Small factories that assemble, screw and test light products want to hand repetitive handling to a machine that works beside people at the same bench. They need a six-axis collaborative robot arm that two people can lift into place and that runs all day in heated, dusty halls with occasional splashes. No cable or hose may hang outside it, where a sleeve could catch. When power fails, every joint must hold its load. A failed joint must come apart without power, at whatever angle it stopped.

The arm bolts to existing plinths and plugs into an existing control box. In a stop, the box cuts the motor supply and a switched 24 V line. A second 24 V line stays on, so that a gripper keeps its part.

The maker is a robot builder with its own machine shop, assembly benches and test cells. Regional suppliers offer castings, forgings, sheet metal, extrusions, mouldings, surface finishing and circuit boards, and specialists sell drive components.

| Target | Value |
|---|---|
| Payload at the tool face | 3 kg |
| Reach, shoulder axis to tool axis | 622 mm |
| Speed of each joint | 180°/s |
| Travel | elbow at least 270°, other joints at least 300° |
| Repeatability | 0.05 mm |
| Mass | 17 kg at most |
| Base footprint | within a 150 mm circle |
| Protection | IP54 |
| Tool face | ISO 9409-1-50-4-M6 |
| Tool supply | 24 V, 1.5 A, M12 eight-pole socket |
| Plinth | four M6 threads on a 110 mm circle, two 5 mm pins on a 118 mm circle |
| Control box | M17 hybrid plug: 48 V at 15 A peak, switched 24 V, steady 24 V at 2 A, CAN |
| Volume | 1,000 a year |

The designer's answer:

**What the stretched arm asks of each joint**

The shoulder sets the scale. With the arm level, the payload asks 3 × 9.81 × 0.622 = 18 N m of it, and I estimate another 36 for the links, 54 N m in all. If the wrist turns the tool outward, the payload's lever grows to 663 mm and adds about 1 N m. The elbow sees about 24 N m. At the first wrist joint the payload stands up to √(102² + 100²) = 143 mm off the axis. That is 4.2 N m, or about 6 with the wrist's own weight.

**Two joint sizes, three of each**

The layout is a vertical base axis, three parallel axes and an offset wrist. An in-line wrist would be slimmer, but its drives would have to be packed into the forearm as special units. With the offset wrist every joint is the same T-shaped module: its output is at one end, a cap at the other, and a branch on the side joins the neighbouring link.

One size for all six would be simpler still. Six small modules fail at once, as their 28 N m peak is half of what the shoulder needs. Six large ones put about 0.9 kg more at each wrist joint, which adds 0.9 × 9.81 × (0.52 + 0.52 + 0.62) = 15 N m at the shoulder. So base, shoulder and elbow are 90 mm in diameter, and the wrists 80 mm.

The lengths are 280 mm from shoulder to elbow, 240 to the wrist and 102 to the tool axis, together 622. The forearm steps back 52 mm at the elbow, over the base axis. It then passes the upper arm with 28 mm between the straight tubes.

**Gear and motor**

A planetary gear with 3 arcminutes of backlash would let the tool wander 0.5 mm at full reach. Strain wave gears have practically none, and they leave a hollow centre.

| | Large | Small |
|---|---|---|
| Gear | size 20, 120:1 | size 14, 100:1 |
| Gear, rated / peak | 52 / 107 N m | 7.8 / 28 N m |
| Motor, rated / peak | 0.75 / 1.5 N m | 0.25 / 0.4 N m |
| Motor through gear at 70%, rated / peak | 63 / 126 N m | 17.5 / 28 N m |
| Motor speed at 180°/s | 3,600 rpm | 3,000 rpm |
| Brake × ratio | 144 N m | 40 N m |

The shoulder gear therefore runs about 6% over its rating when the arm is held fully stretched, at half its repeated peak. The next gear size has an 85 mm ring, which leaves 2.5 mm of wall in a 90 mm barrel. A thicker barrel would add weight to three joints, so size 20 stays. Its rating stands for life at 2,000 rpm, not for strength: 55 N m leaves (52 / 55)³ = 85% of that life, and a gear that holds still uses none.

A crossed roller bearing carries each output. At 107 N m of tilt the large one sees about 2 × 107 / 0.057 = 3.8 kN, against a rating of 11.3 kN.

**Wires through the middle**

The harness has ten wires of 1.3 mm, laid in two rows of five. They measure about 7.1 mm corner to corner and pass an 8 mm bore. A stainless tube fixed to the output runs back through the hollow rotor shaft, so the wires never touch the fast part. They twist inside the tube as the joint turns.

That tube also brings output position to the cap's end, where one board reads both encoders. Two opposite heads read the output ring and cancel its run-out. One step of its 19 bits is 0.0075 mm at 622 mm.

Three wires feed the 48 V line, and three return the current of all rails, 15 + 1.7 + 2 = 18.7 A. Shared evenly that is 6.2 A a contact, against 6.5 allowed. The bridge's heat goes through soft pads and a metal block to the lid.

**Housings, lids and base**

A large housing milled from solid would start as a 2.6 kg block. At 3,000 a year of each size, A356 castings with sand cores suit better. Seats, end faces, grooves and holes are machined, and the seats of roller bearing, gear and gear cover are bored in one chucking, because they align the gear. The base is a gravity die casting that opens downward, with four pockets in its cone for the bolts.

Lids and cap rings are A380 die castings. The ring clamps the lid and hides the groove by which it is prised out.

**Joining the arms without play**

The upper arm is a 6061 tube, 90 mm outside with a 2 mm wall. The peak 107 N m bends it to only 9 MPa. Its shoulder end has an inside flange, screwed down with a long driver through the open tube. The elbow end can't be done that way, as the tube is closed by then.

A slip fit with cross screws is the simple answer there. But 0.03 mm of clearance over 30 mm tilts by 1 mrad, over 0.3 mm at the tool. So a separate coupling is screwed to the elbow's branch, and the tube is warmed to 130 °C and shrunk on. It opens by 84 × 23·10⁻⁶ × 110 = 0.21 mm, against 0.08 of interference. A cross pin sets the angle and six sunk screws secure it.

The forearm bends, tapers and steps back, so it is one cored A356 casting with a 3.5 mm wall. It joins the wrist by the same kind of coupling.

**Pieces that carry the torque**

Output flanges are 7075. The large hub is 42CrMo4, as its eight M4 screws clamp the bearing hard through a 3 mm lip; the small hub has six M3 and can be 7075. Dowels back up the screws at the link faces and between hub and output flange. The two at a link face aren't opposite, so it fits in one position only. Rotor shafts are C45, with ground seats.

Gears, motors, brakes, bearings, encoders, seals and connectors are bought.

**Built and repaired from the cap**

Each joint starts on the piece that takes its output. The lead is threaded through the flange, and the flange is screwed down in full view. The housing with its bearing is lowered over it, then gear, shaft, motor, brake and board follow from the open cap. No screw needs the joint turned, so a dead joint opens in reverse order at any angle.

Three units grow on the bench: base to upper arm, forearm with elbow, and tool head with wrists. They meet at the two shrink fits, which an induction heater frees again. The tool flange is a cup that holds board, buttons and socket, wired before it closes.

**Check against the brief**

- Payload: met. At full stretch the shoulder gear holds about 55 N m, half of its 107 N m peak. That is above the 52 rated, so constant motion there at 180°/s leaves 0.85 × 2,000 / 3,600 = 47% of its rated hours. How many years of running all day this gives isn't shown, and has to be worked out for a real work cycle.
- Reach: met, 622 mm.
- Speed: to be tested under load, and with the force limit named under work beside people. One large joint at peak torque and full speed takes 107 × 3.14 / 0.7 = 480 W at the motor's shaft, and more with the losses in winding and bridge. The supply gives 720, so the controller must let only one large joint at a time draw that much, and the other five share what is left, less than 240 W.
- Travel: met, 300° at the elbow and 350° elsewhere. The controller sets the limits, as there are no hard stops. With the elbow folded the wrist can strike the upper arm or the base joint, and a lowered arm can strike the bench. The controller must therefore hold the outlines of the links and the height of the bench, and refuse a move that would bring them together; this function isn't in the model yet.
- Work beside people: missed. A hand can be crushed wherever the arm folds or nears the bench: 100 mm from its axis, the elbow's peak presses with 107 / 0.1 = 1,070 N. The drives need a safety-rated force limit that stops the arm on contact. Still to be worked out are a second, independent reading of each joint's torque and speed, and a safe way for either reading to cut the motors, as the plug offers only CAN back to the box. The force and speed allowed at each of these places must be set too, and measured there; that may cost speed. The model that follows doesn't have this limit, and its release waits for it.
- Repeatability: to be tested.
- Mass: met, 15 kg against 17, or 7.5 kg for each of the two people who lift it.
- Footprint: met, 128 mm.
- IP54: to be tested. Lip seals close the turning seams and O-rings most fixed ones. The shrink fits have no ring, so a bead of silicone, which the model still lacks, must close each seam once the tube has cooled, and thread locker closes the threads of their screws.
- Tool face and plinth: met. The face has four M6 threads and a 6 mm pin hole on a 50 mm circle, a 63 mm boss and a 31.5 mm recess; the base has four 6.6 mm holes on 110 mm and two 5 mm pin holes on 118.
- Control box: connector met, lines to be tested. A contact's 6.5 A is a steady limit, and with the typical 5 A on the 48 V line each return carries (5 + 1.7 + 2) / 3 = 2.9 A. Uneven sharing can still pass 6.5 A at the peak, so the contacts' heating must be measured over the hardest cycle. The drive board is still to be tested at 48 V, and its motor encoder pinout checked against the datasheet.
- Tool supply: socket met; the 1.75 A cut-out is to be tested, and so is the steady 2 A line. The drive boards can take about 0.5 A of it, so the tool's 1.5 A fills it, and just under the cut-out the sum is 2.25 A. Before release the boards' draw and the cut-out must come down until the sum stays within 2 A, with the cut-out still above 1.5 A.
- Holding without power: met, 144 N m against 55 and 40 against 6. A brake can load its gear beyond the repeated peak, 144 N m against 107 and 40 against 28, so the number of emergency stops that the gears bear must be worked out, and they need an endurance test.
- Outside cables: met; none between the base inlet and the tool socket.
- Dead joint: met by the order of assembly. If the folded arm stands over a joint's cap, another joint is opened first. Once a brake is out, the arm beyond it can fall, so it must be carried before the cap comes off. Two polyester round slings for 1 t each must be packed with every arm for this, and have yet to join the list of pieces. With the gripper off, they are looped tightly round the arm beyond the joint, one on each side of its balance point, and hung from a workshop crane until they are taut. The whole arm weighs 15 kg, so either sling could carry it alone.
- Volume: the processes suit 1,000 a year.

Other weak spots remain. Friction in the elbow's shrink fit holds an estimated 56 N m, enough for the level arm but not for the gear's peak. There the six M3 screws, 30 mm from the axis about which the elbow bends the joint, take the other (107 − 56) / 0.030 = 1.7 kN, an easy 0.3 kN each. The harness bends tightly beside its plugs, and its twisting life is untested, so it must first be cycled over the full travel. Casting stock is thin beside the small housing's harness slot; the foundry must confirm that it can hold it, or the core must shrink there. The shoulder's board should run at 70 to 85 °C while it holds the level arm, an estimate to be measured.

design.py (build123d, millimetres) builds the pieces and their assembly, and ends with product, the parts list, where each made piece names the folder of its shop programs. Part 1 of 3:

FILE: design.py
"""Six-axis collaborative arm: 3 kg payload, 622 mm reach, three large and three small joint modules."""
import functools
import math
from collections import namedtuple
from dataclasses import dataclass

from build123d import *


# ---------------------------------------------------------------- links and pose
SHOULDER_HEIGHT = 140
UPPER_ARM = 280
FOREARM = 240
TOOL_REACH = 100  # J5 axis to the tool face
BASE_TURN = 178  # the way the inlet faces
LEAN = 24.7  # upper arm, back from upright
DROOP = 4.5  # forearm, below level
WRIST_TURN = 56  # tool axis, from the J4 axis
SWING, ELBOW_SWING = 175, 150  # travel to each side
SPEED = 180
PAYLOAD = 3
EFFICIENCY = 0.7  # of each strain wave gear

# ---------------------------------------------------------------- fits and threads
SEAM = 0.5  # running gap between links
LEAD, EDGE = 0.5, 0.3  # lead-in chamfers
SLIP = 0.03  # clearance of pilots and bonded hubs
TIGHT = 0.01  # bearing seats and wave generators, k5
SNUG = 0.01  # clearance of the pilots that centre the gear and the output encoder
TUBE_FIT = (0, 0.01)  # limits of the cable tube's seat in the hub, on its drawn size
PLUG_GRIP = 0.04
NIP = 0.3  # stays open where screws clamp a bearing ring, whose width may be 0.12 under
RETAINER_NIP = 0.15  # by this, less that 0.12, the roller bearing's outer ring stands out of the housing
FACE_CORD, FACE_GLAND, FACE_GROOVE = 1, 0.8, 1.4  # O-rings: cord, and depth and width of their room
SHRINK = 0.08  # interference of the arm tubes on their couplings
HAIRLINE = 0.15  # stays open at the upper arm's lower seam, so that its flange seats
PITCH = {2.5: 0.45, 3: 0.5, 4: 0.7, 5: 0.8, 6: 1.0}
CLEAR = {2.5: 2.7, 3: 3.4, 4: 4.5, 5: 5.5, 6: 6.6}
COUNTERBORE = {2.5: 5.0, 3: 6.0, 4: 7.5, 5: 9.0}
HEAD = {2.5: 4.5, 3: 5.5, 4: 7.0, 5: 8.5}  # ISO 4762
KEY = {2.5: 2.0, 3: 2.5, 4: 3.0, 5: 4.0}
TAP_RUNOUT = 2  # drilled beyond a blind thread
DRILL_POINT = 140
DOWEL, DOWEL_TIGHT, DOWEL_FREE = 3, 2.97, 3.05  # m6 pins, the holes that keep them, and those that come off them
LOCATOR, LOCATOR_TIGHT, LOCATOR_FREE, LOCATOR_L = 4, 3.97, 4.02, 10  # the same for those that clock links, hubs and tool flange
MARK_D, MARK_L, MARK_OUT = 1, 3, 0.1  # zero marks: flutes beside the seams

# ---------------------------------------------------------------- common to both joint sizes; z runs from the output seam to the cap
BRANCH_MARK = 270
BLEND = 6  # between barrel and branch
CORE_R = 2  # edges of the sand cores
BRANCH_WAIST = 0.6  # the branch narrows toward the barrel, so that the blend runs out at the sides
CAP_H, CAP_EDGE = 4, 1.8
CAP_DRAFT = 4  # of the die-cast ring and lid
CAP_SEAT, CAP_THREAD = 1.2, 6  # ring under the screw heads, and the threads
LID_RIM, LID_T, LID_ROOT, LID_CORD, LID_LEAD, LID_LEAD_ANGLE = 4, 2, 1, 1.5, 1.1, 20
PRY_Z, PRY_W, PRY_DEPTH = 1, 1.5, 1.2  # groove round the lid, under the cap ring
PILOT_DEPTH, LINK_WALL, LINK_GROOVE = 5.5, 12, 1.5  # the face that takes an output flange or a coupling
LINK_THREAD, LINK_RUNOUT, LINK_BACK = 6.5, 1.5, 16  # its blind threads, and the depth to which no core comes near them
DISH_D, DISH_WALL, WINDOW_W, WINDOW_DROP, WINDOW_LAND = 48, 3, 14, 4, 3  # recess in that face, and a branch's slot for the harness plug
FLANGE_RIM, FLANGE_BORE, FLANGE_TOP = 2.5, 14, 8  # output flange
HUB_LIP, HUB_ROOT, HUB_THREAD, HUB_SINK = 3, 0.5, 9, 0.2  # the hub's lip and its root radius, its screws' threads, and their heads below its face
HUB_SCREW = 14
BUSH_ROOM, BUSH_Z, BUSH_TOP = 17, -1.8, 4  # recesses for a cable bush's lips
ROLLER_Z, ROLLER_W = 5.5, 10  # crossed roller bearing
SEAL_Z, SEAL_W = 1.2, 4
RETAINER_SCREWS, RETAINER_SEAT, RETAINER_THREAD, RETAINER_GLAND = 8, 3.6, 7, 0.85
CUP_Z, CUP_WASHER_T, CUP_PILOT, CUP_DOWEL = ROLLER_Z + ROLLER_W + HUB_LIP + 1, 1.5, 3, 8  # the flexspline's output face
COVER_T, COVER_SEAT, GEAR_LEDGE, ROLLER_SHOULDER = 5, 1.8, 9, 3.5
TUBE_D, TUBE_BORE, TUBE_END = 11, 8, 10  # cable tube
TUBE_SEAL_D, TUBE_SEAL_W = 14, 3  # between rotor shaft and cable tube
SHAFT_BORE, BRAKE_SEAT, SHAFT_END, FLAT, ROTOR_LAND = 11.8, 19, 17.5, 0.6, 3  # rotor shaft
CLIP_T, CLIP_GROOVE = 1, 1.1  # DIN 471
WAVE_H, WAVE_FREE = 1.4, 2.5  # working and free height of the rear bearing's wave washer
BRAKE_D, BRAKE_PLATE, BRAKE_DISC = 48, 2, 1.5
ENCODER_ROOM, ENCODER_GAP, READ_HEAD, MOTOR_HEAD = 7, 0.4, (5, 5, 1), (7, 7, 1)  # DFN16 and QFN48
POLE_PAIRS, MOTOR_POLE, OUTPUT_POLE = 32, 2, 1.28  # master tracks for the iC-MU200 and the iC-MU
MOTOR_TRACK = POLE_PAIRS * MOTOR_POLE / math.pi - 2  # a read head stands midway between its master and nonius tracks
OUTPUT_TRACK = POLE_PAIRS * OUTPUT_POLE / math.pi - 1.8
MOTOR_RING_D, OUTPUT_RING_D = 44.5, 29
POST_PCD, POST_TURN, BRAKE_TURN, POST_STUD, POST_THREAD = 55.5, 60, 90, 4, 6
BOARD_D, BOARD_T, BOARD_BORE, BOARD_DEPTH = 63, 1.6, 14, 9.5  # a bus plug passes the bore endwise, with its wires folded back
NOTCHES, NOTCH_OUT = {"branch": 9, "motor": 15, "brake": 6}, 2.5  # in the board's rim: widths, and distance from the socket's mouth
PLATE_T, PLATE_HUB, PLATE_ARM, GROMMET_HOLE = 2, 20, 6.5, BOARD_BORE  # cable plate
PLATE_LEG, LEG_D, DIE_DRAFT, BLOCK_RIM, BLOCK_ROOT = 3, 6.2, 3, 1, 0.8
BRIDGE_R, PAD, PAD_T, PAD_GAPS = 13, (8, 26), 2.5, (2.3, 2)  # heat pads: their middle, size, and the gaps over the bridge and under the lid
CARRIER_THREAD = 7  # in the motor carrier's back
CHANNEL_W, CHANNEL_WALL, CHANNEL_CORNER = 11, 2, 4.5  # cable ways in the motor carrier
PLUG_PITCH, PLUG_H, SOCKET_L, PLUG_OUT = 2, 2.4, 6, 1.5  # low locking connectors
# sockets: ways, direction on the board, radius of the mouth, 1 if it faces outward
DRIVE_SOCKETS = {"tube": (10, 120, 20, -1), "branch": (10, 0, 20.5, 1), "motor": (8, 270, 23.5, 1), "brake": (2, 210, 25, 1)}
TOOL_SOCKETS = {"tube": (10, 0, 16.5, -1), "port": (8, 180, 17.5, -1), "left": (2, 90, 19, -1), "right": (2, 270, 19, -1)}
READ_HEADS = ((MOTOR_TRACK, 65), (OUTPUT_TRACK, 0), (OUTPUT_TRACK, 180))  # radius and direction; two opposite heads cancel run-out
WIRE_CREST = 9.8  # the harness under the lid, from the board's underside
WIRE_D, WIRE_PITCH, WIRE_BEND = 1.3, 1.4, 5.5  # the harness: ten wires of 0.35 mm2, in two rows
BUS = "+48V +48V +48V GND SAFE GND CANH CANL GND +24V"  # a bridged contact can only short the safety rail to ground

# ---------------------------------------------------------------- base, upper arm, forearm, tool head
BASE_D, BASE_RIM, BASE_NECK, BASE_BLEND = 128, 17.5, 66, 12
POCKET_Z, POCKET_R, POCKET_FLARE = 20, 6.5, 50  # the pockets take an ISO 7089 M6 washer
BASE_MARK = 45  # direction of the zero mark
BOLT_PCD, BASE_PIN, BASE_PIN_DEPTH = 110, 5, 8  # four M6 bolts and two locating pins
BASE_PIN_PCD, BASE_ROOM, BASE_LEDGE, BASE_THROAT, CORE_HOLE = 118, 108, 35, 70, 39
CABLE_NOTCH = (11, 13)  # width and height, at the back of the rim
INLET_Z, INLET_FACE, INLET_SPOT, INLET_L, INLET_PITCH = 52, 45, 28, 10, 1.5  # the inlet, a quarter turn from the notch, with room for a 19 socket
INLET_PLATE_D, INLET_SEAT, INLET_PLATE_T, INLET_PCD, INLET_D, INLET_RING = 88, 88.6, 2, 80, 16, 72
SPIGOT_L, SPIGOT_WALL, COUPLING_WEB, ARM_WALL, ARM_RAMP, ARM_ROOT = 30, 5, 5, 2, 4, 15
COUPLING_RING, TUBE_SCREW_Z = -3, (8, 16, 24)  # heights of a coupling's O-ring and of its tube screws
SUNK_HEAD, SUNK_BELOW = 6.72, 0.15  # ISO 10642 M3, just under the tube's round face
PIN_Z, PIN_L, PIN_OUT = 8, 6, 0.9  # cross pins that clock the arm tubes as they are shrunk on
KEYWAY_W, KEYWAY_DEPTH, KEYWAY_L, KEYWAY_CORNER = 3.1, 1.8, 9.8, 1.2  # for these pins, inside the tubes
ELBOW_BEND, ELBOW_BULGE = 48, 10
FORE_WALL, FORE_THROAT, FORE_SEAT = 3.5, 71, SPIGOT_L + 1  # the forearm's wall, and its cored and bored end
ELBOW_MARKS = (0, 180)  # the second meets the housing's mark when the arm is straight
BOSS_H = 6
HEAD_BASE, HEAD_D, SKIRT_BORE = 15, 76.8, 77.2  # the tool head lies inside the tool flange's skirt
BOSS_D, RECESS_D, RECESS_DEPTH, TOOL_PCD, TOOL_THREAD, TOOL_DOWEL = 63, 31.5, 6.5, 50, 7.5, 6  # ISO 9409-1-50-4-M6
RIM_PCD, RIM_SCREWS, RIM_SINK = 70, 8, 3.2
RIM_THREAD, HEAD_ROOM, HEAD_FLOOR, HEAD_DISH, HEAD_LEDGE = 10.5, 62, -33.5, -37.5, -10
RIM_DOWEL_PCD, RIM_DOWEL_TURN, RIM_SLOT_PLAY = 71, 11, 0.3  # clocks the tool flange, in a radial slot of the head
FITTING_Z, FITTING_SEAT = -25.5, 37.5
BEZEL_D, BEZEL_H, PLUNGER_D = 10, 1.2, 6  # the buttons lie under the band's face
FITTINGS = {"left": (90, 8, 0.75, 12), "right": (270, 8, 0.75, 12), "port": (180, 14, 1.0, 16)}  # direction, thread, pitch, recess
FITTING_L, TOOL_BOARD_D, TOOL_BOARD_PCD, RELIEF_D, RELIEF_DEPTH = 9, 56, 49, 22, 1
TOOL_BOARD_TURN = 67.5  # puts its screws between the tool's threads, and each socket clear of the fittings
LOOP_R, LEAD_R = 8, 9.5  # bends of the bus lead's service loop, and of the fittings' leads


Link = namedtuple("Link", "count turn dowel")  # screws into the next link: how many, and the direction of the first; and that of the two dowels, to each side
Hub = namedtuple("Hub", "thread count pcd turn")  # screws from the hub into the output flange
Arm = namedtuple("Arm", "screws pin")  # of an arm tube: the direction of its two opposite rows of screws, and that of the cross pin
Gear = namedtuple("Gear", "size ratio pitch_d depth rated peak")
Spline = namedtuple("Spline", "d width pcd count screw")
Boss = namedtuple("Boss", "d bore thick pcd count thread screw dowels")  # of the flexspline
Cam = namedtuple("Cam", "bore groove")  # of the wave generator and its circlip
Bearing = namedtuple("Bearing", "bore d width")
Motor = namedtuple("Motor", "d stack winding rim gap_d bore lead rated peak")
FRONT_BEARING, REAR_BEARING, TUBE_BEARING = Bearing(17, 26, 5), Bearing(20, 27, 4), Bearing(TUBE_END, 15, 4)  # 6803, 6704, 6700


@dataclass(eq=False)
class Size:
    """One size of joint module, with the diameters and heights that follow from its units."""
    name: str
    dia: float
    length: float  # seam to the cap's seat
    branch_z: float
    branch_x: float  # barrel axis to the branch's face
    cap_turn: float
    mark_turn: float
    wall: float  # of the housing, where it is cored
    metal: str  # of the output hub
    link: Link
    hub: Hub
    arm: Arm
    seal_d: float
    gear: Gear
    spline: Spline
    boss: Boss
    cam: Cam
    motor: Motor
    carrier_land: float  # the length over which the motor carrier lies in the housing, on heat paste
    carrier_screw: float
    post: float  # standoffs under the board

    def __post_init__(self):
        self.bore, self.lid_seat, self.lid_d, self.cap_pcd = self.dia - 14, self.dia - 11.5, self.dia - 19, self.dia - 7
        self.retainer_d, self.retainer_pcd = self.dia - 4, self.dia - 12
        self.roller_d, self.roller_bore, self.land_d = self.dia - 20, self.dia - 45, self.dia - 40
        self.pilot_d, self.link_pcd, self.link_bore, self.link_ring = self.dia - 6, self.dia - 15, self.dia - 22, self.dia - 26
        self.retainer_ring, self.dowel_pcd = self.roller_d + 1, self.roller_bore - 8
        self.cover_d, self.carrier_pcd = self.bore - 1, self.bore - 8
        self.hub_top = CUP_Z + (CUP_PILOT if self.boss.bore > TUBE_D else 0)
        self.spline_z = CUP_Z + self.gear.depth
        self.cover_z = self.spline_z + self.spline.width
        self.cam_top = self.cover_z - 0.3
        self.carrier_z = self.cover_z + COVER_T
        self.land_top = self.carrier_z + self.carrier_land
        self.front_z = self.cover_z + 1.5
        self.front_top = self.front_z + FRONT_BEARING.width
        self.stack_z = self.carrier_z + 1 + self.motor.winding
        self.stack_top = self.stack_z + self.motor.stack
        self.winding_d = self.motor.d - 2 * self.motor.rim
        self.board_z = self.length - BOARD_DEPTH
        self.brake_z = self.board_z - self.post
        self.rear_z = self.brake_z - WAVE_H - REAR_BEARING.width
        self.carrier_seat = self.cover_z + 0.5 + self.carrier_screw
        self.motor_ring_z = self.board_z - ENCODER_ROOM + 0.5
        self.tail_z = self.motor_ring_z + 2
        self.tube_bearing_z = self.tail_z - TUBE_BEARING.width
        self.tube_seal_z = self.tube_bearing_z - TUBE_SEAL_W - NIP
        self.track_z = self.board_z - READ_HEAD[2] - ENCODER_GAP
        self.output_ring_z = self.track_z - 2.5
        self.plate_z = self.board_z + BOARD_T + PLATE_LEG


LARGE = Size("Large", dia=90, length=112, branch_z=61, branch_x=52, cap_turn=32, mark_turn=0,
             wall=5, metal="alloy steel 42CrMo4", seal_d=58,
             link=Link(count=12, turn=15, dowel=87), hub=Hub(thread=4, count=8, pcd=35, turn=22.5), arm=Arm(screws=45, pin=120),
             gear=Gear(size=20, ratio=120, pitch_d=50.8, depth=21.3, rated=52, peak=107), spline=Spline(d=70, width=7.5, pcd=62, count=16, screw=16),
             boss=Boss(d=32, bore=16, thick=4.3, pcd=24, count=8, thread=5, screw=14, dowels=0), cam=Cam(bore=16, groove=15.2),
             motor=Motor(d=60, stack=15, winding=4, rim=1.8, gap_d=43, bore=33, lead=1.3, rated=0.75, peak=1.5), carrier_land=20, carrier_screw=20, post=19)
SMALL = Size("Small", dia=80, length=98, branch_z=54, branch_x=48, cap_turn=45, mark_turn=180,
             wall=3.5, metal="aluminium 7075-T6", seal_d=47,
             link=Link(count=8, turn=0, dowel=78), hub=Hub(thread=3, count=6, pcd=27, turn=15), arm=Arm(screws=112.5, pin=202.5),
             gear=Gear(size=14, ratio=100, pitch_d=35.6, depth=18.5, rated=7.8, peak=28), spline=Spline(d=50, width=6, pcd=44, count=6, screw=14),
             boss=Boss(d=23, bore=11, thick=3, pcd=17, count=6, thread=3, screw=12, dowels=3), cam=Cam(bore=15, groove=14.3),
             motor=Motor(d=50, stack=8, winding=4, rim=1.6, gap_d=35, bore=26, lead=1.1, rated=0.25, peak=0.4), carrier_land=9, carrier_screw=12, post=16)

BASE_H = SHOULDER_HEIGHT - LARGE.branch_z
ELBOW_OFFSET = LARGE.branch_x  # brings the forearm back over the base axis
UPPER_TUBE = UPPER_ARM - 2 * LARGE.branch_x
FORE_TUBE = FOREARM - ELBOW_BEND - SMALL.branch_x  # the forearm's straight length
TOOL_FACE = SMALL.branch_z - TOOL_REACH
TOOL_RIM = TOOL_FACE + BOSS_H
LOCATOR_ROOM = LOCATOR_L / 2 + 0.5
LINK_SEAT = FLANGE_RIM - PILOT_DEPTH
RETAINER_FACE = ROLLER_Z + RETAINER_NIP
ABOVE, BELOW = (Align.CENTER, Align.CENTER, Align.MIN), (Align.CENTER, Align.CENTER, Align.MAX)


# ================================================================ features
def sin(degrees):
    return math.sin(math.radians(degrees))


def cos(degrees):
    return math.cos(math.radians(degrees))


def up(z):
    return Pos(0, 0, z)


def circle(pcd, count, z=0, turn=0):
    """Places on a bolt circle."""
    return [Rot(0, 0, turn + 360 * k / count) * Pos(pcd / 2, 0, z) for k in range(count)]


def turned_over(places):
    return [place * Rot(180, 0, 0) for place in places]


def radial(turn, radius, z):
    """A place on a round wall, with z pointing outward."""
    return Rot(0, 0, turn) * Pos(radius, 0, z) * Rot(0, 90, 0)


def half_section(*corners):
    """The half section of a round piece, from corners (diameter, z) or (diameter, z, chamfer)."""
    spots = [Vector(c[0] / 2, c[1]) for c in corners]
    points = []
    for k, (corner, spot) in enumerate(zip(corners, spots)):
        beside = (spots[k - 1], spots[(k + 1) % len(spots)])
        points += [spot + (other - spot).normalized() * corner[2] for other in beside] if len(corner) > 2 else [spot]
    with BuildSketch(Plane.XZ) as section:
        with BuildLine():
            Polyline(*points, close=True)
        make_face()
    return section.sketch


def rounded(section, radius, *corners):
    """A half section with these of its corners (diameter, z) rounded."""
    with BuildSketch(Plane.XZ) as blended:
        add(Plane.XZ.to_local_coords(section))
        fillet([blended.vertices().sort_by_distance((d / 2, z))[0] for d, z in corners], radius)
    return blended.sketch


def ring_section(bore, outside, z0, z1, *edge):
    return half_section((bore, z0, *edge), (outside, z0, *edge), (outside, z1, *edge), (bore, z1, *edge))


@functools.cache
def blind_hole(d, depth, drill, runout=TAP_RUNOUT):
    """The room of a tapped or reamed hole below z = 0, with the drill's run-out and point."""
    floor = -depth - runout
    with BuildPart() as hole:
        revolve(half_section((0, 0), (d, 0), (d, -depth), (drill, -depth), (drill, floor),
                             (0, floor - drill / 2 / math.tan(math.radians(DRILL_POINT / 2)))), Axis.Z)
    return hole.part


def tapped(d, depth, runout=TAP_RUNOUT):
    return blind_hole(d, depth, d - PITCH[d], runout)


def reamed(d, depth):
    return blind_hole(d, depth, round(d - 0.2, 1), 1)


def link_screws(s, z=0):
    return circle(s.link_pcd, s.link.count, z, s.link.turn)


def link_dowels(s, z=-PILOT_DEPTH):
    """They carry the torque both ways. As they aren't opposite, the link fits in one position only."""
    return [Rot(0, 0, side * s.link.dowel) * Pos(s.link_pcd / 2, 0, z) for side in (1, -1)]


def zero_mark(s, turn, z=0):
    return Rot(0, 0, turn) * Pos(s.dia / 2 + MARK_OUT, 0, z)


@functools.cache
def link_face(s, hole, depth, *marks):
    """What is cut below z = 0 to take an output flange: pilot, O-ring groove, screw circle, dowel holes, middle hole and zero marks."""
    groove = s.link_ring + FACE_CORD
    with BuildPart() as cut:
        revolve(half_section((0, 0), (s.pilot_d + 2 * LEAD, 0), (s.pilot_d, -LEAD), (s.pilot_d, -PILOT_DEPTH), (0, -PILOT_DEPTH)), Axis.Z)
        revolve(ring_section(groove - LINK_GROOVE, groove + LINK_GROOVE, -PILOT_DEPTH - FACE_GLAND, -PILOT_DEPTH), Axis.Z)
        Cylinder(hole / 2, depth, align=BELOW)
        with Locations(link_screws(s, -PILOT_DEPTH)):
            add(tapped(3, LINK_THREAD, LINK_RUNOUT))
        with Locations(link_dowels(s)):
            add(reamed(LOCATOR_TIGHT, LOCATOR_L / 2))
        for mark in marks:
            with Locations(zero_mark(s, mark)):
                Cylinder(MARK_D / 2, MARK_L, align=BELOW)
    return cut.part


# ================================================================ housings
def branch_face(s):
    return Location(Plane((s.branch_x, 0, s.branch_z), x_dir=(0, 0, 1), z_dir=(1, 0, 0)))


def cap_screws(s, z=0):
    return circle(s.cap_pcd, 4, z, s.cap_turn)


def retainer_screws(s, z):
    return turned_over(circle(s.retainer_pcd, RETAINER_SCREWS, z))


def gear_screws(s, z=0):
    return circle(s.spline.pcd, s.spline.count, z, 180 / s.spline.count)


@functools.cache
def tee(s, stock=0):
    """Barrel and branch with their blend. The barrel runs past both of its ends, the branch past its face by the stock."""
    with BuildPart() as body:
        with Locations(up(-10)):
            Cylinder(s.dia / 2, s.length + 20, align=ABOVE, rotation=(0, 0, 135))
        with Locations(branch_face(s) * up(stock) * Rot(0, 0, 45)):
            Cone(s.dia / 2 - BRANCH_WAIST, s.dia / 2 + BRANCH_WAIST * stock / s.branch_x, s.branch_x + stock, align=BELOW)
        fillet([e for e in body.edges() if e.geom_type not in (GeomType.LINE, GeomType.CIRCLE)], BLEND)
    return body.part


@functools.cache
def branch_room(s):
    """The cored hollow behind the branch's face. It lies above the motor carrier's seat, which stays a ring but for the harness plug's slot"""
    with BuildPart() as room:
        with Locations(branch_face(s) * up(-LINK_BACK)):
            Cylinder(s.dia / 2 - s.wall - BRANCH_WAIST, s.branch_x - LINK_BACK, align=BELOW)
        split(bisect_by=Plane.XY.offset(s.land_top + 1))
        fillet(room.edges(), CORE_R)
    return room.part


def dish_depth(s):
    return s.branch_x - s.bore / 2 - DISH_WALL


def branch_window(s):
    """Middles of the slot's two round ends, from the branch's axis toward the cap, and its depth"""
    return WINDOW_W / 2 - WINDOW_DROP, (s.link_ring - WINDOW_W) / 2 - WINDOW_LAND, dish_depth(s) + DISH_WALL + 3


def barrel_rooms(s):
    """The cored hollows round the gear's cup and behind the stator. They are flat toward the branch, so that its threads stay blind"""
    wide, floor, ledge, pocket = s.dia - 2 * s.wall, ROLLER_Z + ROLLER_W + ROLLER_SHOULDER, s.spline_z - GEAR_LEDGE, s.spline.pcd + 9
    roof = [(wide, s.spline_z), (pocket, s.spline_z), (pocket, ledge)] if s is SMALL else [(wide, ledge)]
    with BuildPart() as rooms:
        revolve(half_section((0, floor), (wide, floor), *roof, (0, ledge)), Axis.Z)
        split(bisect_by=Plane.YZ.offset(s.branch_x - LINK_BACK), keep=Keep.BOTTOM)
        fillet(rooms.edges(), CORE_R)
        with BuildPart():
            revolve(half_section((0, s.land_top), (wide, s.land_top, 2), (wide, s.board_z, 2), (0, s.board_z)), Axis.Z)
            split(bisect_by=Plane.YZ.offset(s.branch_x - LINK_BACK - 1), keep=Keep.BOTTOM)
    return rooms.part


def housing_section(s, outside):
    """The barrel's bores, from the output: retainer, its O-ring, roller bearing, hub, cup, circular spline, gear cover, motor, lid"""
    cup, relief, shoulder = round(s.gear.pitch_d) + 2, s.roller_d - 8, ROLLER_Z + ROLLER_W
    ledge, mouth = s.spline_z - GEAR_LEDGE, s.lid_seat + 2 * LID_LEAD * math.tan(math.radians(LID_LEAD_ANGLE))
    groove, gland = s.retainer_ring + 2 * FACE_CORD + 0.4, ROLLER_Z + RETAINER_GLAND
    return half_section((outside, SEAM), (s.retainer_d, SEAM, EDGE), (s.retainer_d, RETAINER_FACE), (groove, RETAINER_FACE), (groove, gland),
                        (s.roller_d, gland, EDGE), (s.roller_d, shoulder), (relief, shoulder), (relief, ledge), (cup, ledge), (cup, s.spline_z, EDGE),
                        (s.spline.d, s.spline_z), (s.spline.d, s.spline_z + 4, LEAD), (s.cover_d, s.spline_z + 4), (s.cover_d, s.carrier_z - 1.2), (s.bore, s.carrier_z - 0.2),
                        (s.bore, s.length - LID_RIM, EDGE), (s.lid_seat, s.length - LID_RIM), (s.lid_seat, s.length - LID_LEAD), (mouth, s.length), (outside, s.length))


def housing(s):
    low, high, depth = branch_window(s)
    with BuildPart() as part:
        add(tee(s))
        revolve(housing_section(s, 2 * s.dia), Axis.Z, mode=Mode.INTERSECT)
        add(branch_room(s), mode=Mode.SUBTRACT)
        add(barrel_rooms(s), mode=Mode.SUBTRACT)
        with Locations(branch_face(s)):
            add(link_face(s, DISH_D, dish_depth(s), BRANCH_MARK), mode=Mode.SUBTRACT)
        with BuildSketch(branch_face(s)):
            SlotCenterPoint(((low + high) / 2, 0), (high, 0), WINDOW_W)
        extrude(amount=-depth, mode=Mode.SUBTRACT)
        with Locations(zero_mark(s, s.mark_turn, SEAM)):
            Cylinder(MARK_D / 2, MARK_L, align=ABOVE, mode=Mode.SUBTRACT)
        with Locations(retainer_screws(s, RETAINER_FACE)):
            add(tapped(3, RETAINER_THREAD), mode=Mode.SUBTRACT)
        with Locations(gear_screws(s, s.spline_z)):
            add(tapped(3, GEAR_LEDGE + 1), mode=Mode.SUBTRACT)
        with Locations(cap_screws(s, s.length)):
            add(tapped(2.5, CAP_THREAD), mode=Mode.SUBTRACT)
    return part.part


def cap_taper(depth):
    """What the draft adds to a diameter over this depth."""
    return 2 * depth * math.tan(math.radians(CAP_DRAFT))


def cap_ring_bore(s):
    return (s.lid_d + 0.5, CAP_H), (s.lid_d + 0.5 + cap_taper(CAP_H), 0)


def cap_ring(s):
    """Clamps the lid, and hides its pry groove. Its screw holes are cast."""
    clear, sunk = CLEAR[2.5], COUNTERBORE[2.5]
    with BuildPart() as hole:
        revolve(half_section((0, 0), (clear, 0), (clear + cap_taper(CAP_SEAT), CAP_SEAT), (sunk, CAP_SEAT), (sunk + cap_taper(CAP_H - CAP_SEAT), CAP_H), (0, CAP_H)), Axis.Z)
    with BuildPart() as part:
        revolve(half_section((s.dia, 0), (s.dia - cap_taper(CAP_EDGE), CAP_EDGE), (s.lid_d + 2, CAP_H), *cap_ring_bore(s)), Axis.Z)
        with Locations(cap_screws(s)):
            add(hole.part, mode=Mode.SUBTRACT)
    return part.part


def lid_room(s):
    """The lid's inside, as it is cast"""
    mouth, room, step, ceiling = s.lid_seat - 5, s.lid_d - 5, -1, CAP_H - LID_T
    corners = (mouth - cap_taper(LID_RIM), step), (room, step), (room - cap_taper(ceiling - step), ceiling)
    return rounded(half_section((0, step - LID_RIM), (mouth, step - LID_RIM), *corners, (0, ceiling)), LID_ROOT, *corners)


def lid_section(s):
    rim = s.lid_seat - 0.1
    return half_section((0, CAP_H), (s.lid_d, CAP_H, EDGE), (s.lid_d, 0), (rim, 0), (rim, -LID_RIM, EDGE), (0, -LID_RIM))


def lid_grooves(s):
    """Root diameter and flanks of the O-ring's groove, for 17% squeeze, and of the groove by which a blade lifts the lid"""
    return (s.bore, -LID_RIM / 2 - 1, -LID_RIM / 2 + 1), (s.lid_d - 2 * PRY_DEPTH, PRY_Z, PRY_Z + PRY_W)


def lid(s):
    with BuildPart() as part:
        revolve(lid_section(s), Axis.Z)
        revolve(lid_room(s), Axis.Z, mode=Mode.SUBTRACT)
        for root, z0, z1 in lid_grooves(s):
            revolve(ring_section(root, s.dia, z0, z1), Axis.Z, mode=Mode.SUBTRACT)
    return part.part


# ================================================================ output side of a joint
def hub_screws(s, z=0):
    return circle(s.hub.pcd, s.hub.count, z, s.hub.turn)


def hub_dowels(s, z=0):
    return circle(s.dowel_pcd, 2, z, s.hub.turn + 180 / s.hub.count)


def flange_section(s):
    pilot, land, spigot = s.pilot_d - SLIP, s.land_d - SLIP, s.roller_bore - SLIP
    return half_section((BUSH_ROOM, -PILOT_DEPTH), (pilot, -PILOT_DEPTH, EDGE), (pilot, 0, EDGE), (land, 0),
                        (land, ROLLER_Z, LEAD), (spigot, ROLLER_Z), (spigot, FLANGE_TOP, LEAD),
                        (BUSH_ROOM, FLANGE_TOP, EDGE), (BUSH_ROOM, BUSH_TOP), (FLANGE_BORE, BUSH_TOP, EDGE), (FLANGE_BORE, BUSH_Z, EDGE), (BUSH_ROOM, BUSH_Z))


def output_flange(s):
    """Carries the seal's lip and the roller bearing's inner ring. It is dowelled and screwed to its link (1.5 N m) before the housing goes over it."""
    with BuildPart() as part:
        revolve(flange_section(s), Axis.Z)
        with Locations(link_screws(s)):
            CounterBoreHole(CLEAR[3] / 2, COUNTERBORE[3] / 2, -LINK_SEAT)
        with Locations(link_dowels(s)):
            Hole(LOCATOR_FREE / 2)
        with Locations(hub_screws(s, FLANGE_TOP)):
            add(tapped(s.hub.thread, HUB_THREAD), mode=Mode.SUBTRACT)
        with Locations(hub_dowels(s, FLANGE_TOP)):
            add(reamed(LOCATOR_FREE, LOCATOR_ROOM), mode=Mode.SUBTRACT)
    return part.part


def cup_screws(s, z=0):
    return circle(s.boss.pcd, s.boss.count, z)


def cup_dowels(s, z=0):
    """In the wrists, the friction under six M3 screws, tightened to 2.2 N m, carries the drive's peak torque. These take the shock of a collision, and have room enough to go in together."""
    return circle(s.boss.pcd, s.boss.dowels, z, 180 / s.boss.count)


HUB_Z, HUB_SHOULDER = FLANGE_TOP + NIP, CUP_Z - 1  # the gap to the flange lets the screws clamp the inner ring


def hub_section(s):
    seat, rim, pad, pilot, lip = s.roller_bore + TIGHT, s.roller_bore + 7, s.boss.d - 1, s.boss.bore - SNUG, ROLLER_Z + ROLLER_W
    nose = [(pilot, CUP_Z), (pilot, s.hub_top, LEAD)] if s.hub_top > CUP_Z else []  # the small flexspline centres on the cable tube
    return rounded(half_section((TUBE_D, HUB_Z, EDGE), (seat, HUB_Z, LEAD), (seat, lip), (rim, lip), (rim, HUB_SHOULDER, EDGE),
                                (pad, HUB_SHOULDER), (pad, CUP_Z), *nose, (TUBE_D, s.hub_top)), HUB_ROOT, (seat, lip))


def hub_seat(s):
    return HUB_SHOULDER - HUB_SINK - s.hub.thread


def output_hub(s):
    """Its lip clamps the inner ring on the flange. The screws go in from the open cap, before the gear: M4 at 4.5 N m, M3 at 1.8 N m.
    The steel hub is cut from quenched and tempered bar (+QT, about 30 HRC)."""
    with BuildPart() as part:
        revolve(hub_section(s), Axis.Z)
        with Locations(hub_screws(s, CUP_Z)):
            CounterBoreHole(CLEAR[s.hub.thread] / 2, COUNTERBORE[s.hub.thread] / 2, CUP_Z - hub_seat(s))
        with Locations(cup_screws(s)):
            Hole(s.boss.thread / 2)
        with Locations(hub_dowels(s)):
            Hole(LOCATOR_TIGHT / 2)
        for place in cup_dowels(s):
            with Locations(place):
                Hole(DOWEL_TIGHT / 2)
    return part.part


def tube_lands(s):
    """Diameter and ends of the cable tube's ground faces: pressed into the hub, pilot of the small flexspline, and stem for seal, bearing and encoder ring."""
    step = s.hub_top + CUP_PILOT + LEAD
    return (TUBE_D + 2 * TIGHT, HUB_Z, s.hub_top), (TUBE_D - SNUG, s.hub_top, step), (TUBE_END - SNUG, step, s.track_z)


def cable_tube_section(s):
    collar = TUBE_D + 1.4
    (seat, _, _), (pilot, _, step), (stem, _, _) = tube_lands(s)
    return half_section((TUBE_BORE, HUB_Z - 2, EDGE), (collar, HUB_Z - 2), (collar, HUB_Z), (seat, HUB_Z), (seat, s.hub_top), (pilot, s.hub_top),
                        (pilot, step, EDGE), (stem, step), (stem, s.track_z, EDGE), (TUBE_BORE, s.track_z, EDGE))


def cable_tube(s):
    """Turns with the output, keeps the harness off the rotor shaft, and carries the output encoder's ring beside a bearing in the shaft's tail."""
    with BuildPart() as part:
        revolve(cable_tube_section(s), Axis.Z)
    return part.part


def retainer_section(s):
    outside = s.retainer_d - 2 * SLIP
    return half_section((s.land_d + 1, SEAM), (outside, SEAM), (outside, ROLLER_Z, LEAD), (s.seal_d, ROLLER_Z, LEAD), (s.seal_d, SEAL_Z), (s.land_d + 1, SEAL_Z))


def retainer(s):
    """Holds the lip seal. It lands on the roller bearing's split outer ring first; at 1.5 N m the screws spring its rim onto the housing, metal to metal."""
    with BuildPart() as part:
        revolve(retainer_section(s), Axis.Z)
        with Locations(retainer_screws(s, SEAM)):
            CounterBoreHole(CLEAR[3] / 2, COUNTERBORE[3] / 2, RETAINER_SEAT - SEAM)
    return part.part


def cup_washer(s):
    """Spreads the screw heads' pressure and carries no torque. It ends with the boss, so that the cup's floor can flex."""
    with BuildPart() as part:
        with BuildSketch():
            Circle(s.boss.d / 2)
            Circle(s.boss.bore / 2 + 0.15, mode=Mode.SUBTRACT)
            with Locations(cup_screws(s)):
                Circle((s.boss.thread + 0.3) / 2, mode=Mode.SUBTRACT)
        extrude(amount=CUP_WASHER_T)
    return part.part


# ================================================================ motor side of a joint
def carrier_screws(s, z=0):
    return circle(s.carrier_pcd, 4, z, 45)


def posts(z=0):
    return circle(POST_PCD, 3, z, POST_TURN)


def brake_screws(z=0):
    return circle(POST_PCD, 3, z, BRAKE_TURN)


def cover_section(s):
    outside, seat, relief = s.cover_d - SNUG, FRONT_BEARING.d - TIGHT, round(s.gear.pitch_d) + 2
    return half_section((relief, s.cover_z), (outside, s.cover_z, LEAD), (outside, s.carrier_z, EDGE), (seat + 7, s.carrier_z), (seat + 7, s.front_top, EDGE),
                        (seat, s.front_top, EDGE), (seat, s.front_z), (seat - 3, s.front_z), (seat - 3, s.cover_z + 0.5), (relief, s.cover_z + 0.5))


def gear_cover(s):
    """Clamps the circular spline and closes the gear's room. The front bearing is pressed in with retaining compound, and takes the gear's thrust both ways."""
    with BuildPart() as part:
        revolve(cover_section(s), Axis.Z)
        with Locations(gear_screws(s, s.carrier_z)):
            CounterBoreHole(CLEAR[3] / 2, COUNTERBORE[3] / 2, COVER_T - COVER_SEAT)
        with Locations(carrier_screws(s, s.carrier_z)):
            Hole(3 / 2)
    return part.part


def shaft_section(s, over=TIGHT):
    """over: how much the seats exceed the bores of the bearings and of the wave generator."""
    cam, front, rear, rotor = s.cam.bore + over, FRONT_BEARING.bore + over, REAR_BEARING.bore + over, s.motor.bore - SLIP
    brake, end, nose, rotor_z = BRAKE_SEAT - SLIP, SHAFT_END - SLIP, s.spline_z - 3, s.stack_z - 2
    front_stop, rear_stop, collar, nest = FRONT_BEARING.bore + 2, REAR_BEARING.bore + 2, s.motor.bore + 2, TUBE_BEARING.d - TIGHT
    return half_section((SHAFT_BORE, nose), (cam, nose, EDGE), (cam, s.front_z), (front, s.front_z, EDGE), (front, s.front_top),
                        (front_stop, s.front_top), (front_stop, rotor_z - 1), (collar, rotor_z - 1), (collar, rotor_z), (rotor, rotor_z),
                        (rotor, s.stack_top + 2, LEAD), (rear_stop, s.stack_top + 2), (rear_stop, s.rear_z), (rear, s.rear_z), (rear, s.brake_z - 1, EDGE),
                        (brake, s.brake_z - 1), (brake, s.motor_ring_z, EDGE), (end, s.motor_ring_z), (end, s.tail_z, EDGE),
                        (nest, s.tail_z, EDGE), (nest, s.tube_bearing_z), (TUBE_SEAL_D, s.tube_bearing_z), (TUBE_SEAL_D, s.tube_seal_z), (SHAFT_BORE, s.tube_seal_z))


def shaft_waist(s):
    """Root diameter and flanks of the relief between the two lands that carry the rotor."""
    return s.cam.bore, s.stack_z - 2 + ROTOR_LAND, s.stack_top + 2 - ROTOR_LAND


def shaft_groove(s):
    return s.cam.groove, s.spline_z - CLIP_GROOVE, s.spline_z


def shaft_flats(s):
    """Width across, inner end and outer end of the flats that drive the wave generator and the brake disc."""
    return (s.cam.bore - 2 * FLAT - SLIP, s.front_z, s.spline_z - 3), (BRAKE_SEAT - 2 * FLAT - SLIP, s.brake_z, s.tail_z)


def rotor_shaft(s):
    with BuildPart() as part:
        revolve(shaft_section(s), Axis.Z)
        for root, z0, z1 in (shaft_groove(s), shaft_waist(s)):
            revolve(ring_section(root, s.dia, z0, z1), Axis.Z, mode=Mode.SUBTRACT)
        for across, inner, outer in shaft_flats(s):
            with Locations(circle(across, 2, (inner + outer) / 2)):
                Box(2, across, abs(outer - inner), align=(Align.MIN, Align.CENTER, Align.CENTER), mode=Mode.SUBTRACT)
    return part.part


def carrier_section(s):
    outside, stator, room, ceiling = s.bore - 2 * SLIP, s.motor.d + 0.05, s.winding_d + 2, s.stack_top + s.motor.winding + 1
    back = s.bore - 5
    return half_section((stator, s.carrier_z, LEAD), (outside, s.carrier_z, LEAD), (outside, s.land_top, EDGE), (back, s.land_top), (back, s.brake_z, EDGE),
                        (REAR_BEARING.d, s.brake_z, EDGE), (REAR_BEARING.d, ceiling), (room, ceiling), (room, s.stack_top), (stator, s.stack_top))


def carrier_channels(s):
    """Direction, inner radius and floor of the harness's channel and of the notch for the motor leads."""
    return ((DRIVE_SOCKETS["branch"][1], s.motor.d / 2 + CHANNEL_WALL, s.branch_z - 1.5),
            (DRIVE_SOCKETS["motor"][1], s.winding_d / 2 - 3, s.stack_top + 0.5))


def motor_carrier(s):
    """Holds the stator and the rear bearing; the brake and the board's standoffs stand on its back."""
    with BuildPart() as part:
        revolve(carrier_section(s), Axis.Z)
        for turn, radius, floor in carrier_channels(s):
            with BuildSketch(Plane.XY.offset(floor)):
                with Locations(Rot(0, 0, turn) * Pos(radius, 0)):
                    RectangleRounded(30, CHANNEL_W, CHANNEL_CORNER, align=(Align.MIN, Align.CENTER))
            extrude(amount=s.brake_z - floor, mode=Mode.SUBTRACT)
        with Locations(carrier_screws(s, s.brake_z)):
            CounterBoreHole(CLEAR[3] / 2, COUNTERBORE[3] / 2, s.brake_z - s.carrier_seat)
        with Locations(posts(s.brake_z) + brake_screws(s.brake_z)):
            add(tapped(2.5, CARRIER_THREAD), mode=Mode.SUBTRACT)
    return part.part


def head_places(s):
    return [Rot(0, 0, turn) * Pos(radius, 0, s.board_z) for radius, turn in READ_HEADS]


def board_notches():
    """Place of the inner end, and width."""
    return [(Rot(0, 0, DRIVE_SOCKETS[name][1]) * Pos(DRIVE_SOCKETS[name][2] + NOTCH_OUT, 0), width) for name, width in NOTCHES.items()]


def make_drive_board():
    with BuildPart() as part:
        with BuildSketch():
            Circle(BOARD_D / 2)
            Circle(BOARD_BORE / 2, mode=Mode.SUBTRACT)
            for place, width in board_notches():
                with Locations(place):
                    RectangleRounded(20, width, 1, align=(Align.MIN, Align.CENTER), mode=Mode.SUBTRACT)
            with Locations(posts()):
                Circle(CLEAR[2.5] / 2, mode=Mode.SUBTRACT)
        extrude(amount=BOARD_T)
    return part.part


BRIDGE = Rot(0, 0, DRIVE_SOCKETS["motor"][1]) * Pos(BRIDGE_R, 0)
LID_CEILING = BOARD_DEPTH - BOARD_T + CAP_H - LID_T  # above the board's top


def plate_casting():
    """It stands on the board's top, z = 0. The die parts under the arms."""
    with BuildPart() as part:
        with BuildSketch(up(PLATE_LEG)) as star:
            Circle(PLATE_HUB / 2)
            with PolarLocations(POST_PCD / 4, 3, POST_TURN):
                SlotCenterToCenter(POST_PCD / 2, PLATE_ARM)
            with Locations(BRIDGE * Pos(PAD[0] / 2 + BLOCK_RIM, 0)):
                RectangleRounded(BRIDGE_R + PAD[0] / 2, PAD[1] + 2 * BLOCK_RIM, 2, align=(Align.MAX, Align.CENTER))
            fillet([v for v in star.vertices() if abs(Vector(v).length - PLATE_HUB / 2) < 0.01], 1.5)
        extrude(amount=PLATE_T, taper=DIE_DRAFT)
        Hole(GROMMET_HOLE / 2)
        with Locations(turned_over(posts(PLATE_LEG))):
            Cone(LEG_D / 2, LEG_D / 2 - PLATE_LEG * sin(DIE_DRAFT), PLATE_LEG, align=ABOVE)
        for z, end in ((PLATE_LEG, PAD_GAPS[0]), (PLATE_LEG + PLATE_T, LID_CEILING - PAD_GAPS[1])):
            with BuildSketch(BRIDGE * up(z)):
                RectangleRounded(*PAD, 1)
            extrude(amount=end - z, taper=DIE_DRAFT)
        deck = next(face for face in part.faces().filter_by(Plane.XY) if abs(face.center().Z - PLATE_LEG - PLATE_T) < 0.01)
        fillet(max(deck.inner_wires(), key=lambda wire: wire.length).edges(), BLOCK_ROOT)
    return part.part


def make_cable_plate():
    """Holds the board down and the harness's grommet. Its block leads the bridge's heat to the lid, with a pad on each face."""
    with BuildPart() as part:
        add(plate_casting())
        with Locations(posts()):
            Hole(CLEAR[2.5] / 2)
    return part.part


def heat_pads(s):
    top = BRIDGE * up(s.board_z + BOARD_T)
    return [top * up(PAD_GAPS[0] - PAD_T), top * up(LID_CEILING - PAD_GAPS[1])]


# ================================================================ base
def base_section():
    with BuildSketch(Plane.XZ) as section:
        with BuildLine():
            Polyline((0, 0), (BASE_D / 2 - LEAD, 0), (BASE_D / 2, LEAD), (BASE_D / 2, BASE_RIM), (LARGE.dia / 2, BASE_NECK),
                     (LARGE.dia / 2, BASE_H - EDGE), (LARGE.dia / 2 - EDGE, BASE_H), (0, BASE_H), close=True)
        make_face()
        fillet([v for v in section.vertices() if BASE_RIM - 1 < v.Y < BASE_NECK + 1], BASE_BLEND)
    return section.sketch


def base_bolts(z=0):
    return circle(BOLT_PCD, 4, z, 45)


def base_pins():
    return turned_over(circle(BASE_PIN_PCD, 2))


def inlet_screws(z=0):
    return turned_over(circle(INLET_PCD, 4, z, 45))


INLET = radial(0, INLET_FACE, INLET_Z)


def base_room():
    """The cast hollow, drafted, with a rib behind each pocket"""
    ledge, top = BASE_LEDGE - 1.5, BASE_H - LINK_WALL
    with BuildPart() as room:
        revolve(half_section((0, -10), (BASE_ROOM + 1, -10), (BASE_ROOM - 2, POCKET_Z + 4), (INLET_PLATE_D + 4, ledge), (BASE_THROAT, ledge),
                             (BASE_THROAT - 2, top), (0, top)), Axis.Z)
        fillet(room.edges().filter_by(GeomType.CIRCLE).sort_by(Axis.Z)[-1], 4)
        with Locations(circle(BOLT_PCD + 8, 4, -10, 45)):
            Cone(17, 20, BASE_LEDGE + 12, align=ABOVE, mode=Mode.SUBTRACT)
        under_ledge = room.faces().filter_by(Plane.XY).sort_by(Axis.Z)[1].outer_wire().edges()
        fillet([*under_ledge, *[e for e in room.edges() if e.geom_type not in (GeomType.LINE, GeomType.CIRCLE)]], 2)
    return room.part


def pocket_outline():
    """A bolt pocket about its bolt: a V with a round back."""
    tip = -POCKET_R / sin(POCKET_FLARE)
    with BuildSketch() as pocket:
        Polygon((tip, 0), *[(tip + 32 * cos(POCKET_FLARE), side * 32 * sin(POCKET_FLARE)) for side in (-1, 1)], align=None)
        fillet(pocket.vertices().sort_by(Axis.X)[0], POCKET_R)
    return pocket.sketch

def make_base():
    with BuildPart() as part:
        revolve(base_section(), Axis.Z)
        add(base_room(), mode=Mode.SUBTRACT)
        Cylinder(INLET_SEAT / 2, BASE_LEDGE, align=ABOVE, mode=Mode.SUBTRACT)
        Cylinder(INLET_RING / 2 + FACE_GROOVE, BASE_LEDGE + FACE_GLAND, align=ABOVE, mode=Mode.SUBTRACT)
        for place in base_bolts(POCKET_Z):
            extrude(place * pocket_outline(), amount=BASE_H, mode=Mode.SUBTRACT)
        with Locations(base_bolts()):
            Hole(CLEAR[6] / 2)
        with Locations(base_pins()):
            add(reamed(BASE_PIN, BASE_PIN_DEPTH), mode=Mode.SUBTRACT)
        with BuildSketch(Plane.XZ):
            SlotOverall(2 * CABLE_NOTCH[1], CABLE_NOTCH[0], rotation=90)
        extrude(amount=BASE_D, mode=Mode.SUBTRACT)
        with Locations(INLET):
            Cylinder(INLET_SPOT / 2, BASE_D / 2, align=ABOVE, mode=Mode.SUBTRACT)
            Cylinder(INLET_D / 2, INLET_FACE / 2, align=BELOW, mode=Mode.SUBTRACT)
        with Locations(inlet_screws(BASE_LEDGE)):
            add(tapped(3, RETAINER_THREAD), mode=Mode.SUBTRACT)
        with Locations(up(BASE_H)):
            add(link_face(LARGE, CORE_HOLE, LINK_WALL + LEAD, BASE_MARK), mode=Mode.SUBTRACT)
    return part.part


def make_inlet_plate():
    """Closes the room behind the inlet from below"""
    with BuildPart() as part:
        with BuildSketch():
            Circle(INLET_PLATE_D / 2)
            with PolarLocations(INLET_PCD / 2, 4, 45):
                Circle(CLEAR[3] / 2, mode=Mode.SUBTRACT)
        extrude(amount=INLET_PLATE_T)
    return part.part


# ================================================================ upper arm and forearm
UPPER_FOOT = up(UPPER_TUBE) * Rot(180, 0, 0)  # the shoulder's branch face, in the upper arm tube
FORE_END = Location(Plane((ELBOW_BEND + FORE_TUBE, 0, -ELBOW_OFFSET), x_dir=(0, 0, -1), z_dir=(-1, 0, 0)))  # the wrist's, in the forearm


def coupling_section(s):
    pilot, spigot, inside = s.pilot_d - SLIP, s.pilot_d + SHRINK, s.pilot_d - 2 * SPIGOT_WALL
    return half_section((s.link_bore, -PILOT_DEPTH, EDGE), (pilot, -PILOT_DEPTH, LEAD), (pilot, 0), (spigot, LEAD), (spigot, SPIGOT_L, 2 * LEAD),
                        (inside, SPIGOT_L, EDGE), (inside, COUPLING_WEB), (s.link_bore, COUPLING_WEB))


def pilot_groove(s, z=COUPLING_RING):
    """Root diameter and flanks of the groove for the O-ring in a branch's pilot."""
    return s.pilot_d - 2 * FACE_GLAND, z - FACE_GROOVE / 2, z + FACE_GROOVE / 2


def coupling_pin(s):
    return radial(s.arm.pin, s.pilot_d / 2, PIN_Z)


def tube_screws(s, radius):
    """Two opposite rows along the arm"""
    return [radial(s.arm.screws + half, radius, z) for z in TUBE_SCREW_Z for half in (0, 180)]


def coupling_screws(s, z=0):
    """The branch's screw circle, less any places that lie under the tube screws"""
    return [place for k, place in enumerate(link_screws(s, z)) if (s.link.turn + 360 * k / s.link.count - s.arm.screws) % 180]


def coupling(s):
    """The inside flange at an arm's outer end, dowelled and screwed down in a branch's pilot. The arm's tube is warmed to 130 C and shrunk on,
    so that it bears all round without play; the tube screws secure it, and an induction heater frees it again"""
    root, z0, z1 = pilot_groove(s)
    with BuildPart() as part:
        revolve(coupling_section(s), Axis.Z)
        revolve(ring_section(root, s.dia, z0, z1), Axis.Z, mode=Mode.SUBTRACT)
        with Locations(coupling_screws(s, SPIGOT_L)):
            CounterBoreHole(CLEAR[3] / 2, COUNTERBORE[3] / 2, SPIGOT_L - COUPLING_WEB)
        with Locations(turned_over(link_dowels(s))):
            add(reamed(LOCATOR_FREE, LOCATOR_ROOM), mode=Mode.SUBTRACT)
        with Locations(tube_screws(s, s.pilot_d / 2)):
            Hole(3 / 2, 2 * SPIGOT_WALL)
        with Locations(coupling_pin(s)):
            Hole(DOWEL_TIGHT / 2, 2 * SPIGOT_WALL)
    return part.part


def tube_end(s):
    """What is cut in the wall round a coupling: the keyway for its cross pin, and the sunk screw holes"""
    mouth = SUNK_HEAD + 2 * (SUNK_BELOW + LEAD)
    with BuildPart() as hole:
        revolve(half_section((0, 0), (mouth, 0), (CLEAR[3], (CLEAR[3] - mouth) / 2), (CLEAR[3], -SPIGOT_WALL), (0, -SPIGOT_WALL)), Axis.Z)
    with BuildPart() as cut:
        with BuildSketch(Rot(0, 0, s.arm.pin)):
            with Locations((s.pilot_d / 2 + KEYWAY_DEPTH, 0)):
                RectangleRounded(6, KEYWAY_W, KEYWAY_CORNER, align=(Align.MAX, Align.CENTER))
        extrude(amount=KEYWAY_L)
        with Locations(tube_screws(s, s.dia / 2 + LEAD)):
            add(hole.part)
    return cut.part


def upper_arm_section():
    s, seam, face, web, root = LARGE, UPPER_TUBE - HAIRLINE, UPPER_TUBE + PILOT_DEPTH, UPPER_TUBE - COUPLING_WEB, UPPER_TUBE - ARM_ROOT
    pilot, bore = s.pilot_d - SLIP, s.dia - 2 * ARM_WALL
    return half_section((s.pilot_d, 0, LEAD), (s.dia, 0, EDGE), (s.dia, seam, EDGE), (pilot, seam), (pilot, face, LEAD), (s.link_bore, face, EDGE), (s.link_bore, web, EDGE),
                        (s.pilot_d, web, 2 * LEAD), (s.pilot_d, root), (bore, root - ARM_RAMP), (bore, SPIGOT_L + ARM_RAMP), (s.pilot_d, SPIGOT_L))


def make_upper_arm_tube():
    """Its inside flange is dowelled and screwed to the shoulder, with a long driver through the tube. The end at z = 0 takes the elbow's coupling."""
    root, z0, z1 = pilot_groove(LARGE, UPPER_TUBE - COUPLING_RING)
    with BuildPart() as part:
        revolve(upper_arm_section(), Axis.Z)
        revolve(ring_section(root, LARGE.dia, z0, z1), Axis.Z, mode=Mode.SUBTRACT)
        with Locations([UPPER_FOOT * place for place in link_screws(LARGE)]):
            Hole(CLEAR[3] / 2)
        with Locations([UPPER_FOOT * place for place in turned_over(link_dowels(LARGE))]):
            add(reamed(LOCATOR_FREE, LOCATOR_ROOM), mode=Mode.SUBTRACT)
        add(tube_end(LARGE), mode=Mode.SUBTRACT)
    return part.part


@functools.cache
def bend(wall=0):
    """The elbow's quarter turn: it narrows from the large diameter to the small one, and is fuller on its outer side."""
    with BuildPart() as body:
        for angle in range(0, 91, 9):
            radius = (SMALL.dia + (LARGE.dia - SMALL.dia) * cos(angle) ** 2) / 2 - wall
            swell = ELBOW_BULGE / 2 * sin(2 * angle) ** 2
            arm = ELBOW_BEND + swell
            centre = (ELBOW_BEND - arm * cos(angle), 0, ELBOW_BEND - ELBOW_OFFSET - arm * sin(angle))
            with BuildSketch(Plane(centre, x_dir=(cos(angle), 0, sin(angle)), z_dir=(sin(angle), 0, -cos(angle)))):
                Ellipse(radius + swell, radius)
        loft()
    return body.part


@functools.cache
def forearm_room():
    """The cored hollow, which runs on past the wrist's end"""
    bore = SMALL.dia - 2 * FORE_WALL
    with BuildPart() as room:
        add(bend(FORE_WALL))
        revolve(FORE_END * half_section((0, FORE_TUBE), (bore, FORE_TUBE), (bore, FORE_SEAT + 2 * ARM_RAMP), (FORE_THROAT, FORE_SEAT + ARM_RAMP),
                                        (FORE_THROAT, -SPIGOT_L), (0, -SPIGOT_L)), Axis(FORE_END))
        split(bisect_by=Plane.XY.offset(-LINK_BACK), keep=Keep.BOTTOM)
        fillet(room.faces().filter_by(Plane.XY).sort_by(Axis.Z)[-1].edges(), CORE_R)
    return room.part


def forearm_body(*edge):
    """Bend and tube in one smooth piece."""
    with BuildPart() as body:
        add(bend())
        Cylinder(LARGE.dia / 2, ELBOW_OFFSET - ELBOW_BEND, align=BELOW)
        revolve(FORE_END * half_section((0, FORE_TUBE), (SMALL.dia, FORE_TUBE), (SMALL.dia, 0, *edge), (0, 0)), Axis(FORE_END))
    return body.part


def make_forearm():
    seat = SMALL.pilot_d
    with BuildPart() as part:
        add(forearm_body(EDGE))
        add(forearm_room(), mode=Mode.SUBTRACT)
        add(link_face(LARGE, DISH_D, LINK_BACK + LEAD, *ELBOW_MARKS), mode=Mode.SUBTRACT)
        revolve(FORE_END * half_section((0, 0), (seat + 2 * LEAD, 0), (seat, LEAD), (seat, FORE_SEAT), (0, FORE_SEAT)), Axis(FORE_END), mode=Mode.SUBTRACT)
        with Locations(FORE_END):
            add(tube_end(SMALL), mode=Mode.SUBTRACT)
    return part.part


# ================================================================ tool head
def rim_screws(z):
    return turned_over(circle(RIM_PCD, RIM_SCREWS, z, 180 / RIM_SCREWS))


def rim_dowel():
    return circle(RIM_DOWEL_PCD, 1, -HEAD_BASE, RIM_DOWEL_TURN)


def tool_board_screws(z=0):
    return circle(TOOL_BOARD_PCD, 4, z, TOOL_BOARD_TURN + 45)


def board_reliefs(z):
    """Keep the tool flange clear of the vias under the board's sockets"""
    return circle(TOOL_BOARD_D - RELIEF_D, 4, z, TOOL_BOARD_TURN)


def tool_threads():
    return turned_over(circle(TOOL_PCD, 4, TOOL_FACE, 45))


def tool_dowel():
    return turned_over(circle(TOOL_PCD, 1, TOOL_FACE))


def fitting(name):
    return radial(FITTINGS[name][0], FITTING_SEAT, FITTING_Z)


def head_section():
    spigot, room, nose = HEAD_ROOM - SLIP, HEAD_ROOM - 5, -HEAD_BASE - 2.5
    return half_section((SMALL.pilot_d, 0, LEAD), (HEAD_D, 0, EDGE), (HEAD_D, -HEAD_BASE, LEAD), (spigot, -HEAD_BASE), (spigot, nose, LEAD), (room, nose, EDGE),
                        (room, HEAD_LEDGE), (DISH_D, HEAD_LEDGE, EDGE), (DISH_D, -PILOT_DEPTH), (SMALL.pilot_d, -PILOT_DEPTH))


def make_tool_head():
    """Its spigot centres the tool flange, and its slot clocks it"""
    with BuildPart() as part:
        revolve(head_section(), Axis.Z)
        add(link_face(SMALL, DISH_D, HEAD_BASE), mode=Mode.SUBTRACT)
        with Locations(rim_screws(-HEAD_BASE)):
            add(tapped(3, RIM_THREAD), mode=Mode.SUBTRACT)
        with BuildSketch(*rim_dowel()):
            SlotCenterPoint((LOCATOR, 0), (-RIM_SLOT_PLAY, 0), LOCATOR_FREE)
        extrude(amount=LOCATOR_ROOM, mode=Mode.SUBTRACT)
    return part.part


def tool_flange_section():
    boss, groove, gland = BOSS_D - SLIP, HEAD_ROOM + 2 * FACE_GROOVE, -HEAD_BASE - FACE_GLAND
    return half_section((0, HEAD_DISH), (CORE_HOLE, HEAD_DISH), (CORE_HOLE, HEAD_FLOOR, EDGE), (HEAD_ROOM, HEAD_FLOOR), (HEAD_ROOM, gland, EDGE),
                        (groove, gland), (groove, -HEAD_BASE), (SKIRT_BORE, -HEAD_BASE), (SKIRT_BORE, 0, EDGE), (SMALL.dia, 0, EDGE), (SMALL.dia, TOOL_RIM, LEAD), (boss, TOOL_RIM),
                        (boss, TOOL_FACE, LEAD), (RECESS_D, TOOL_FACE, LEAD), (RECESS_D, TOOL_FACE + RECESS_DEPTH), (0, TOOL_FACE + RECESS_DEPTH))


def make_tool_flange():
    """A cup whose wall is the whole band. It holds the board, both buttons and the port, so that they are wired on the bench through its open back."""
    with BuildPart() as part:
        revolve(tool_flange_section(), Axis.Z)
        with Locations(tool_threads()):
            add(tapped(6, TOOL_THREAD), mode=Mode.SUBTRACT)
        with Locations(tool_dowel()):
            add(reamed(TOOL_DOWEL, TOOL_THREAD), mode=Mode.SUBTRACT)
        with Locations(rim_screws(TOOL_RIM)):
            CounterBoreHole(CLEAR[3] / 2, COUNTERBORE[3] / 2, RIM_SINK)
        with Locations(rim_dowel()):
            add(reamed(LOCATOR_TIGHT, LOCATOR_L / 2), mode=Mode.SUBTRACT)
        with Locations(zero_mark(SMALL, 0)):
            Cylinder(MARK_D / 2, MARK_L, align=BELOW, mode=Mode.SUBTRACT)
        with Locations(board_reliefs(HEAD_FLOOR)):
            Cylinder(RELIEF_D / 2, RELIEF_DEPTH, align=BELOW, mode=Mode.SUBTRACT)
        with Locations(tool_board_screws(HEAD_FLOOR)):
            add(tapped(2.5, CAP_THREAD), mode=Mode.SUBTRACT)
        for name, (_, thread, _, recess) in FITTINGS.items():
            with Locations(fitting(name)):
                Cylinder(recess / 2, 5, align=ABOVE, mode=Mode.SUBTRACT)
                Hole(thread / 2, FITTING_L)
    return part.part
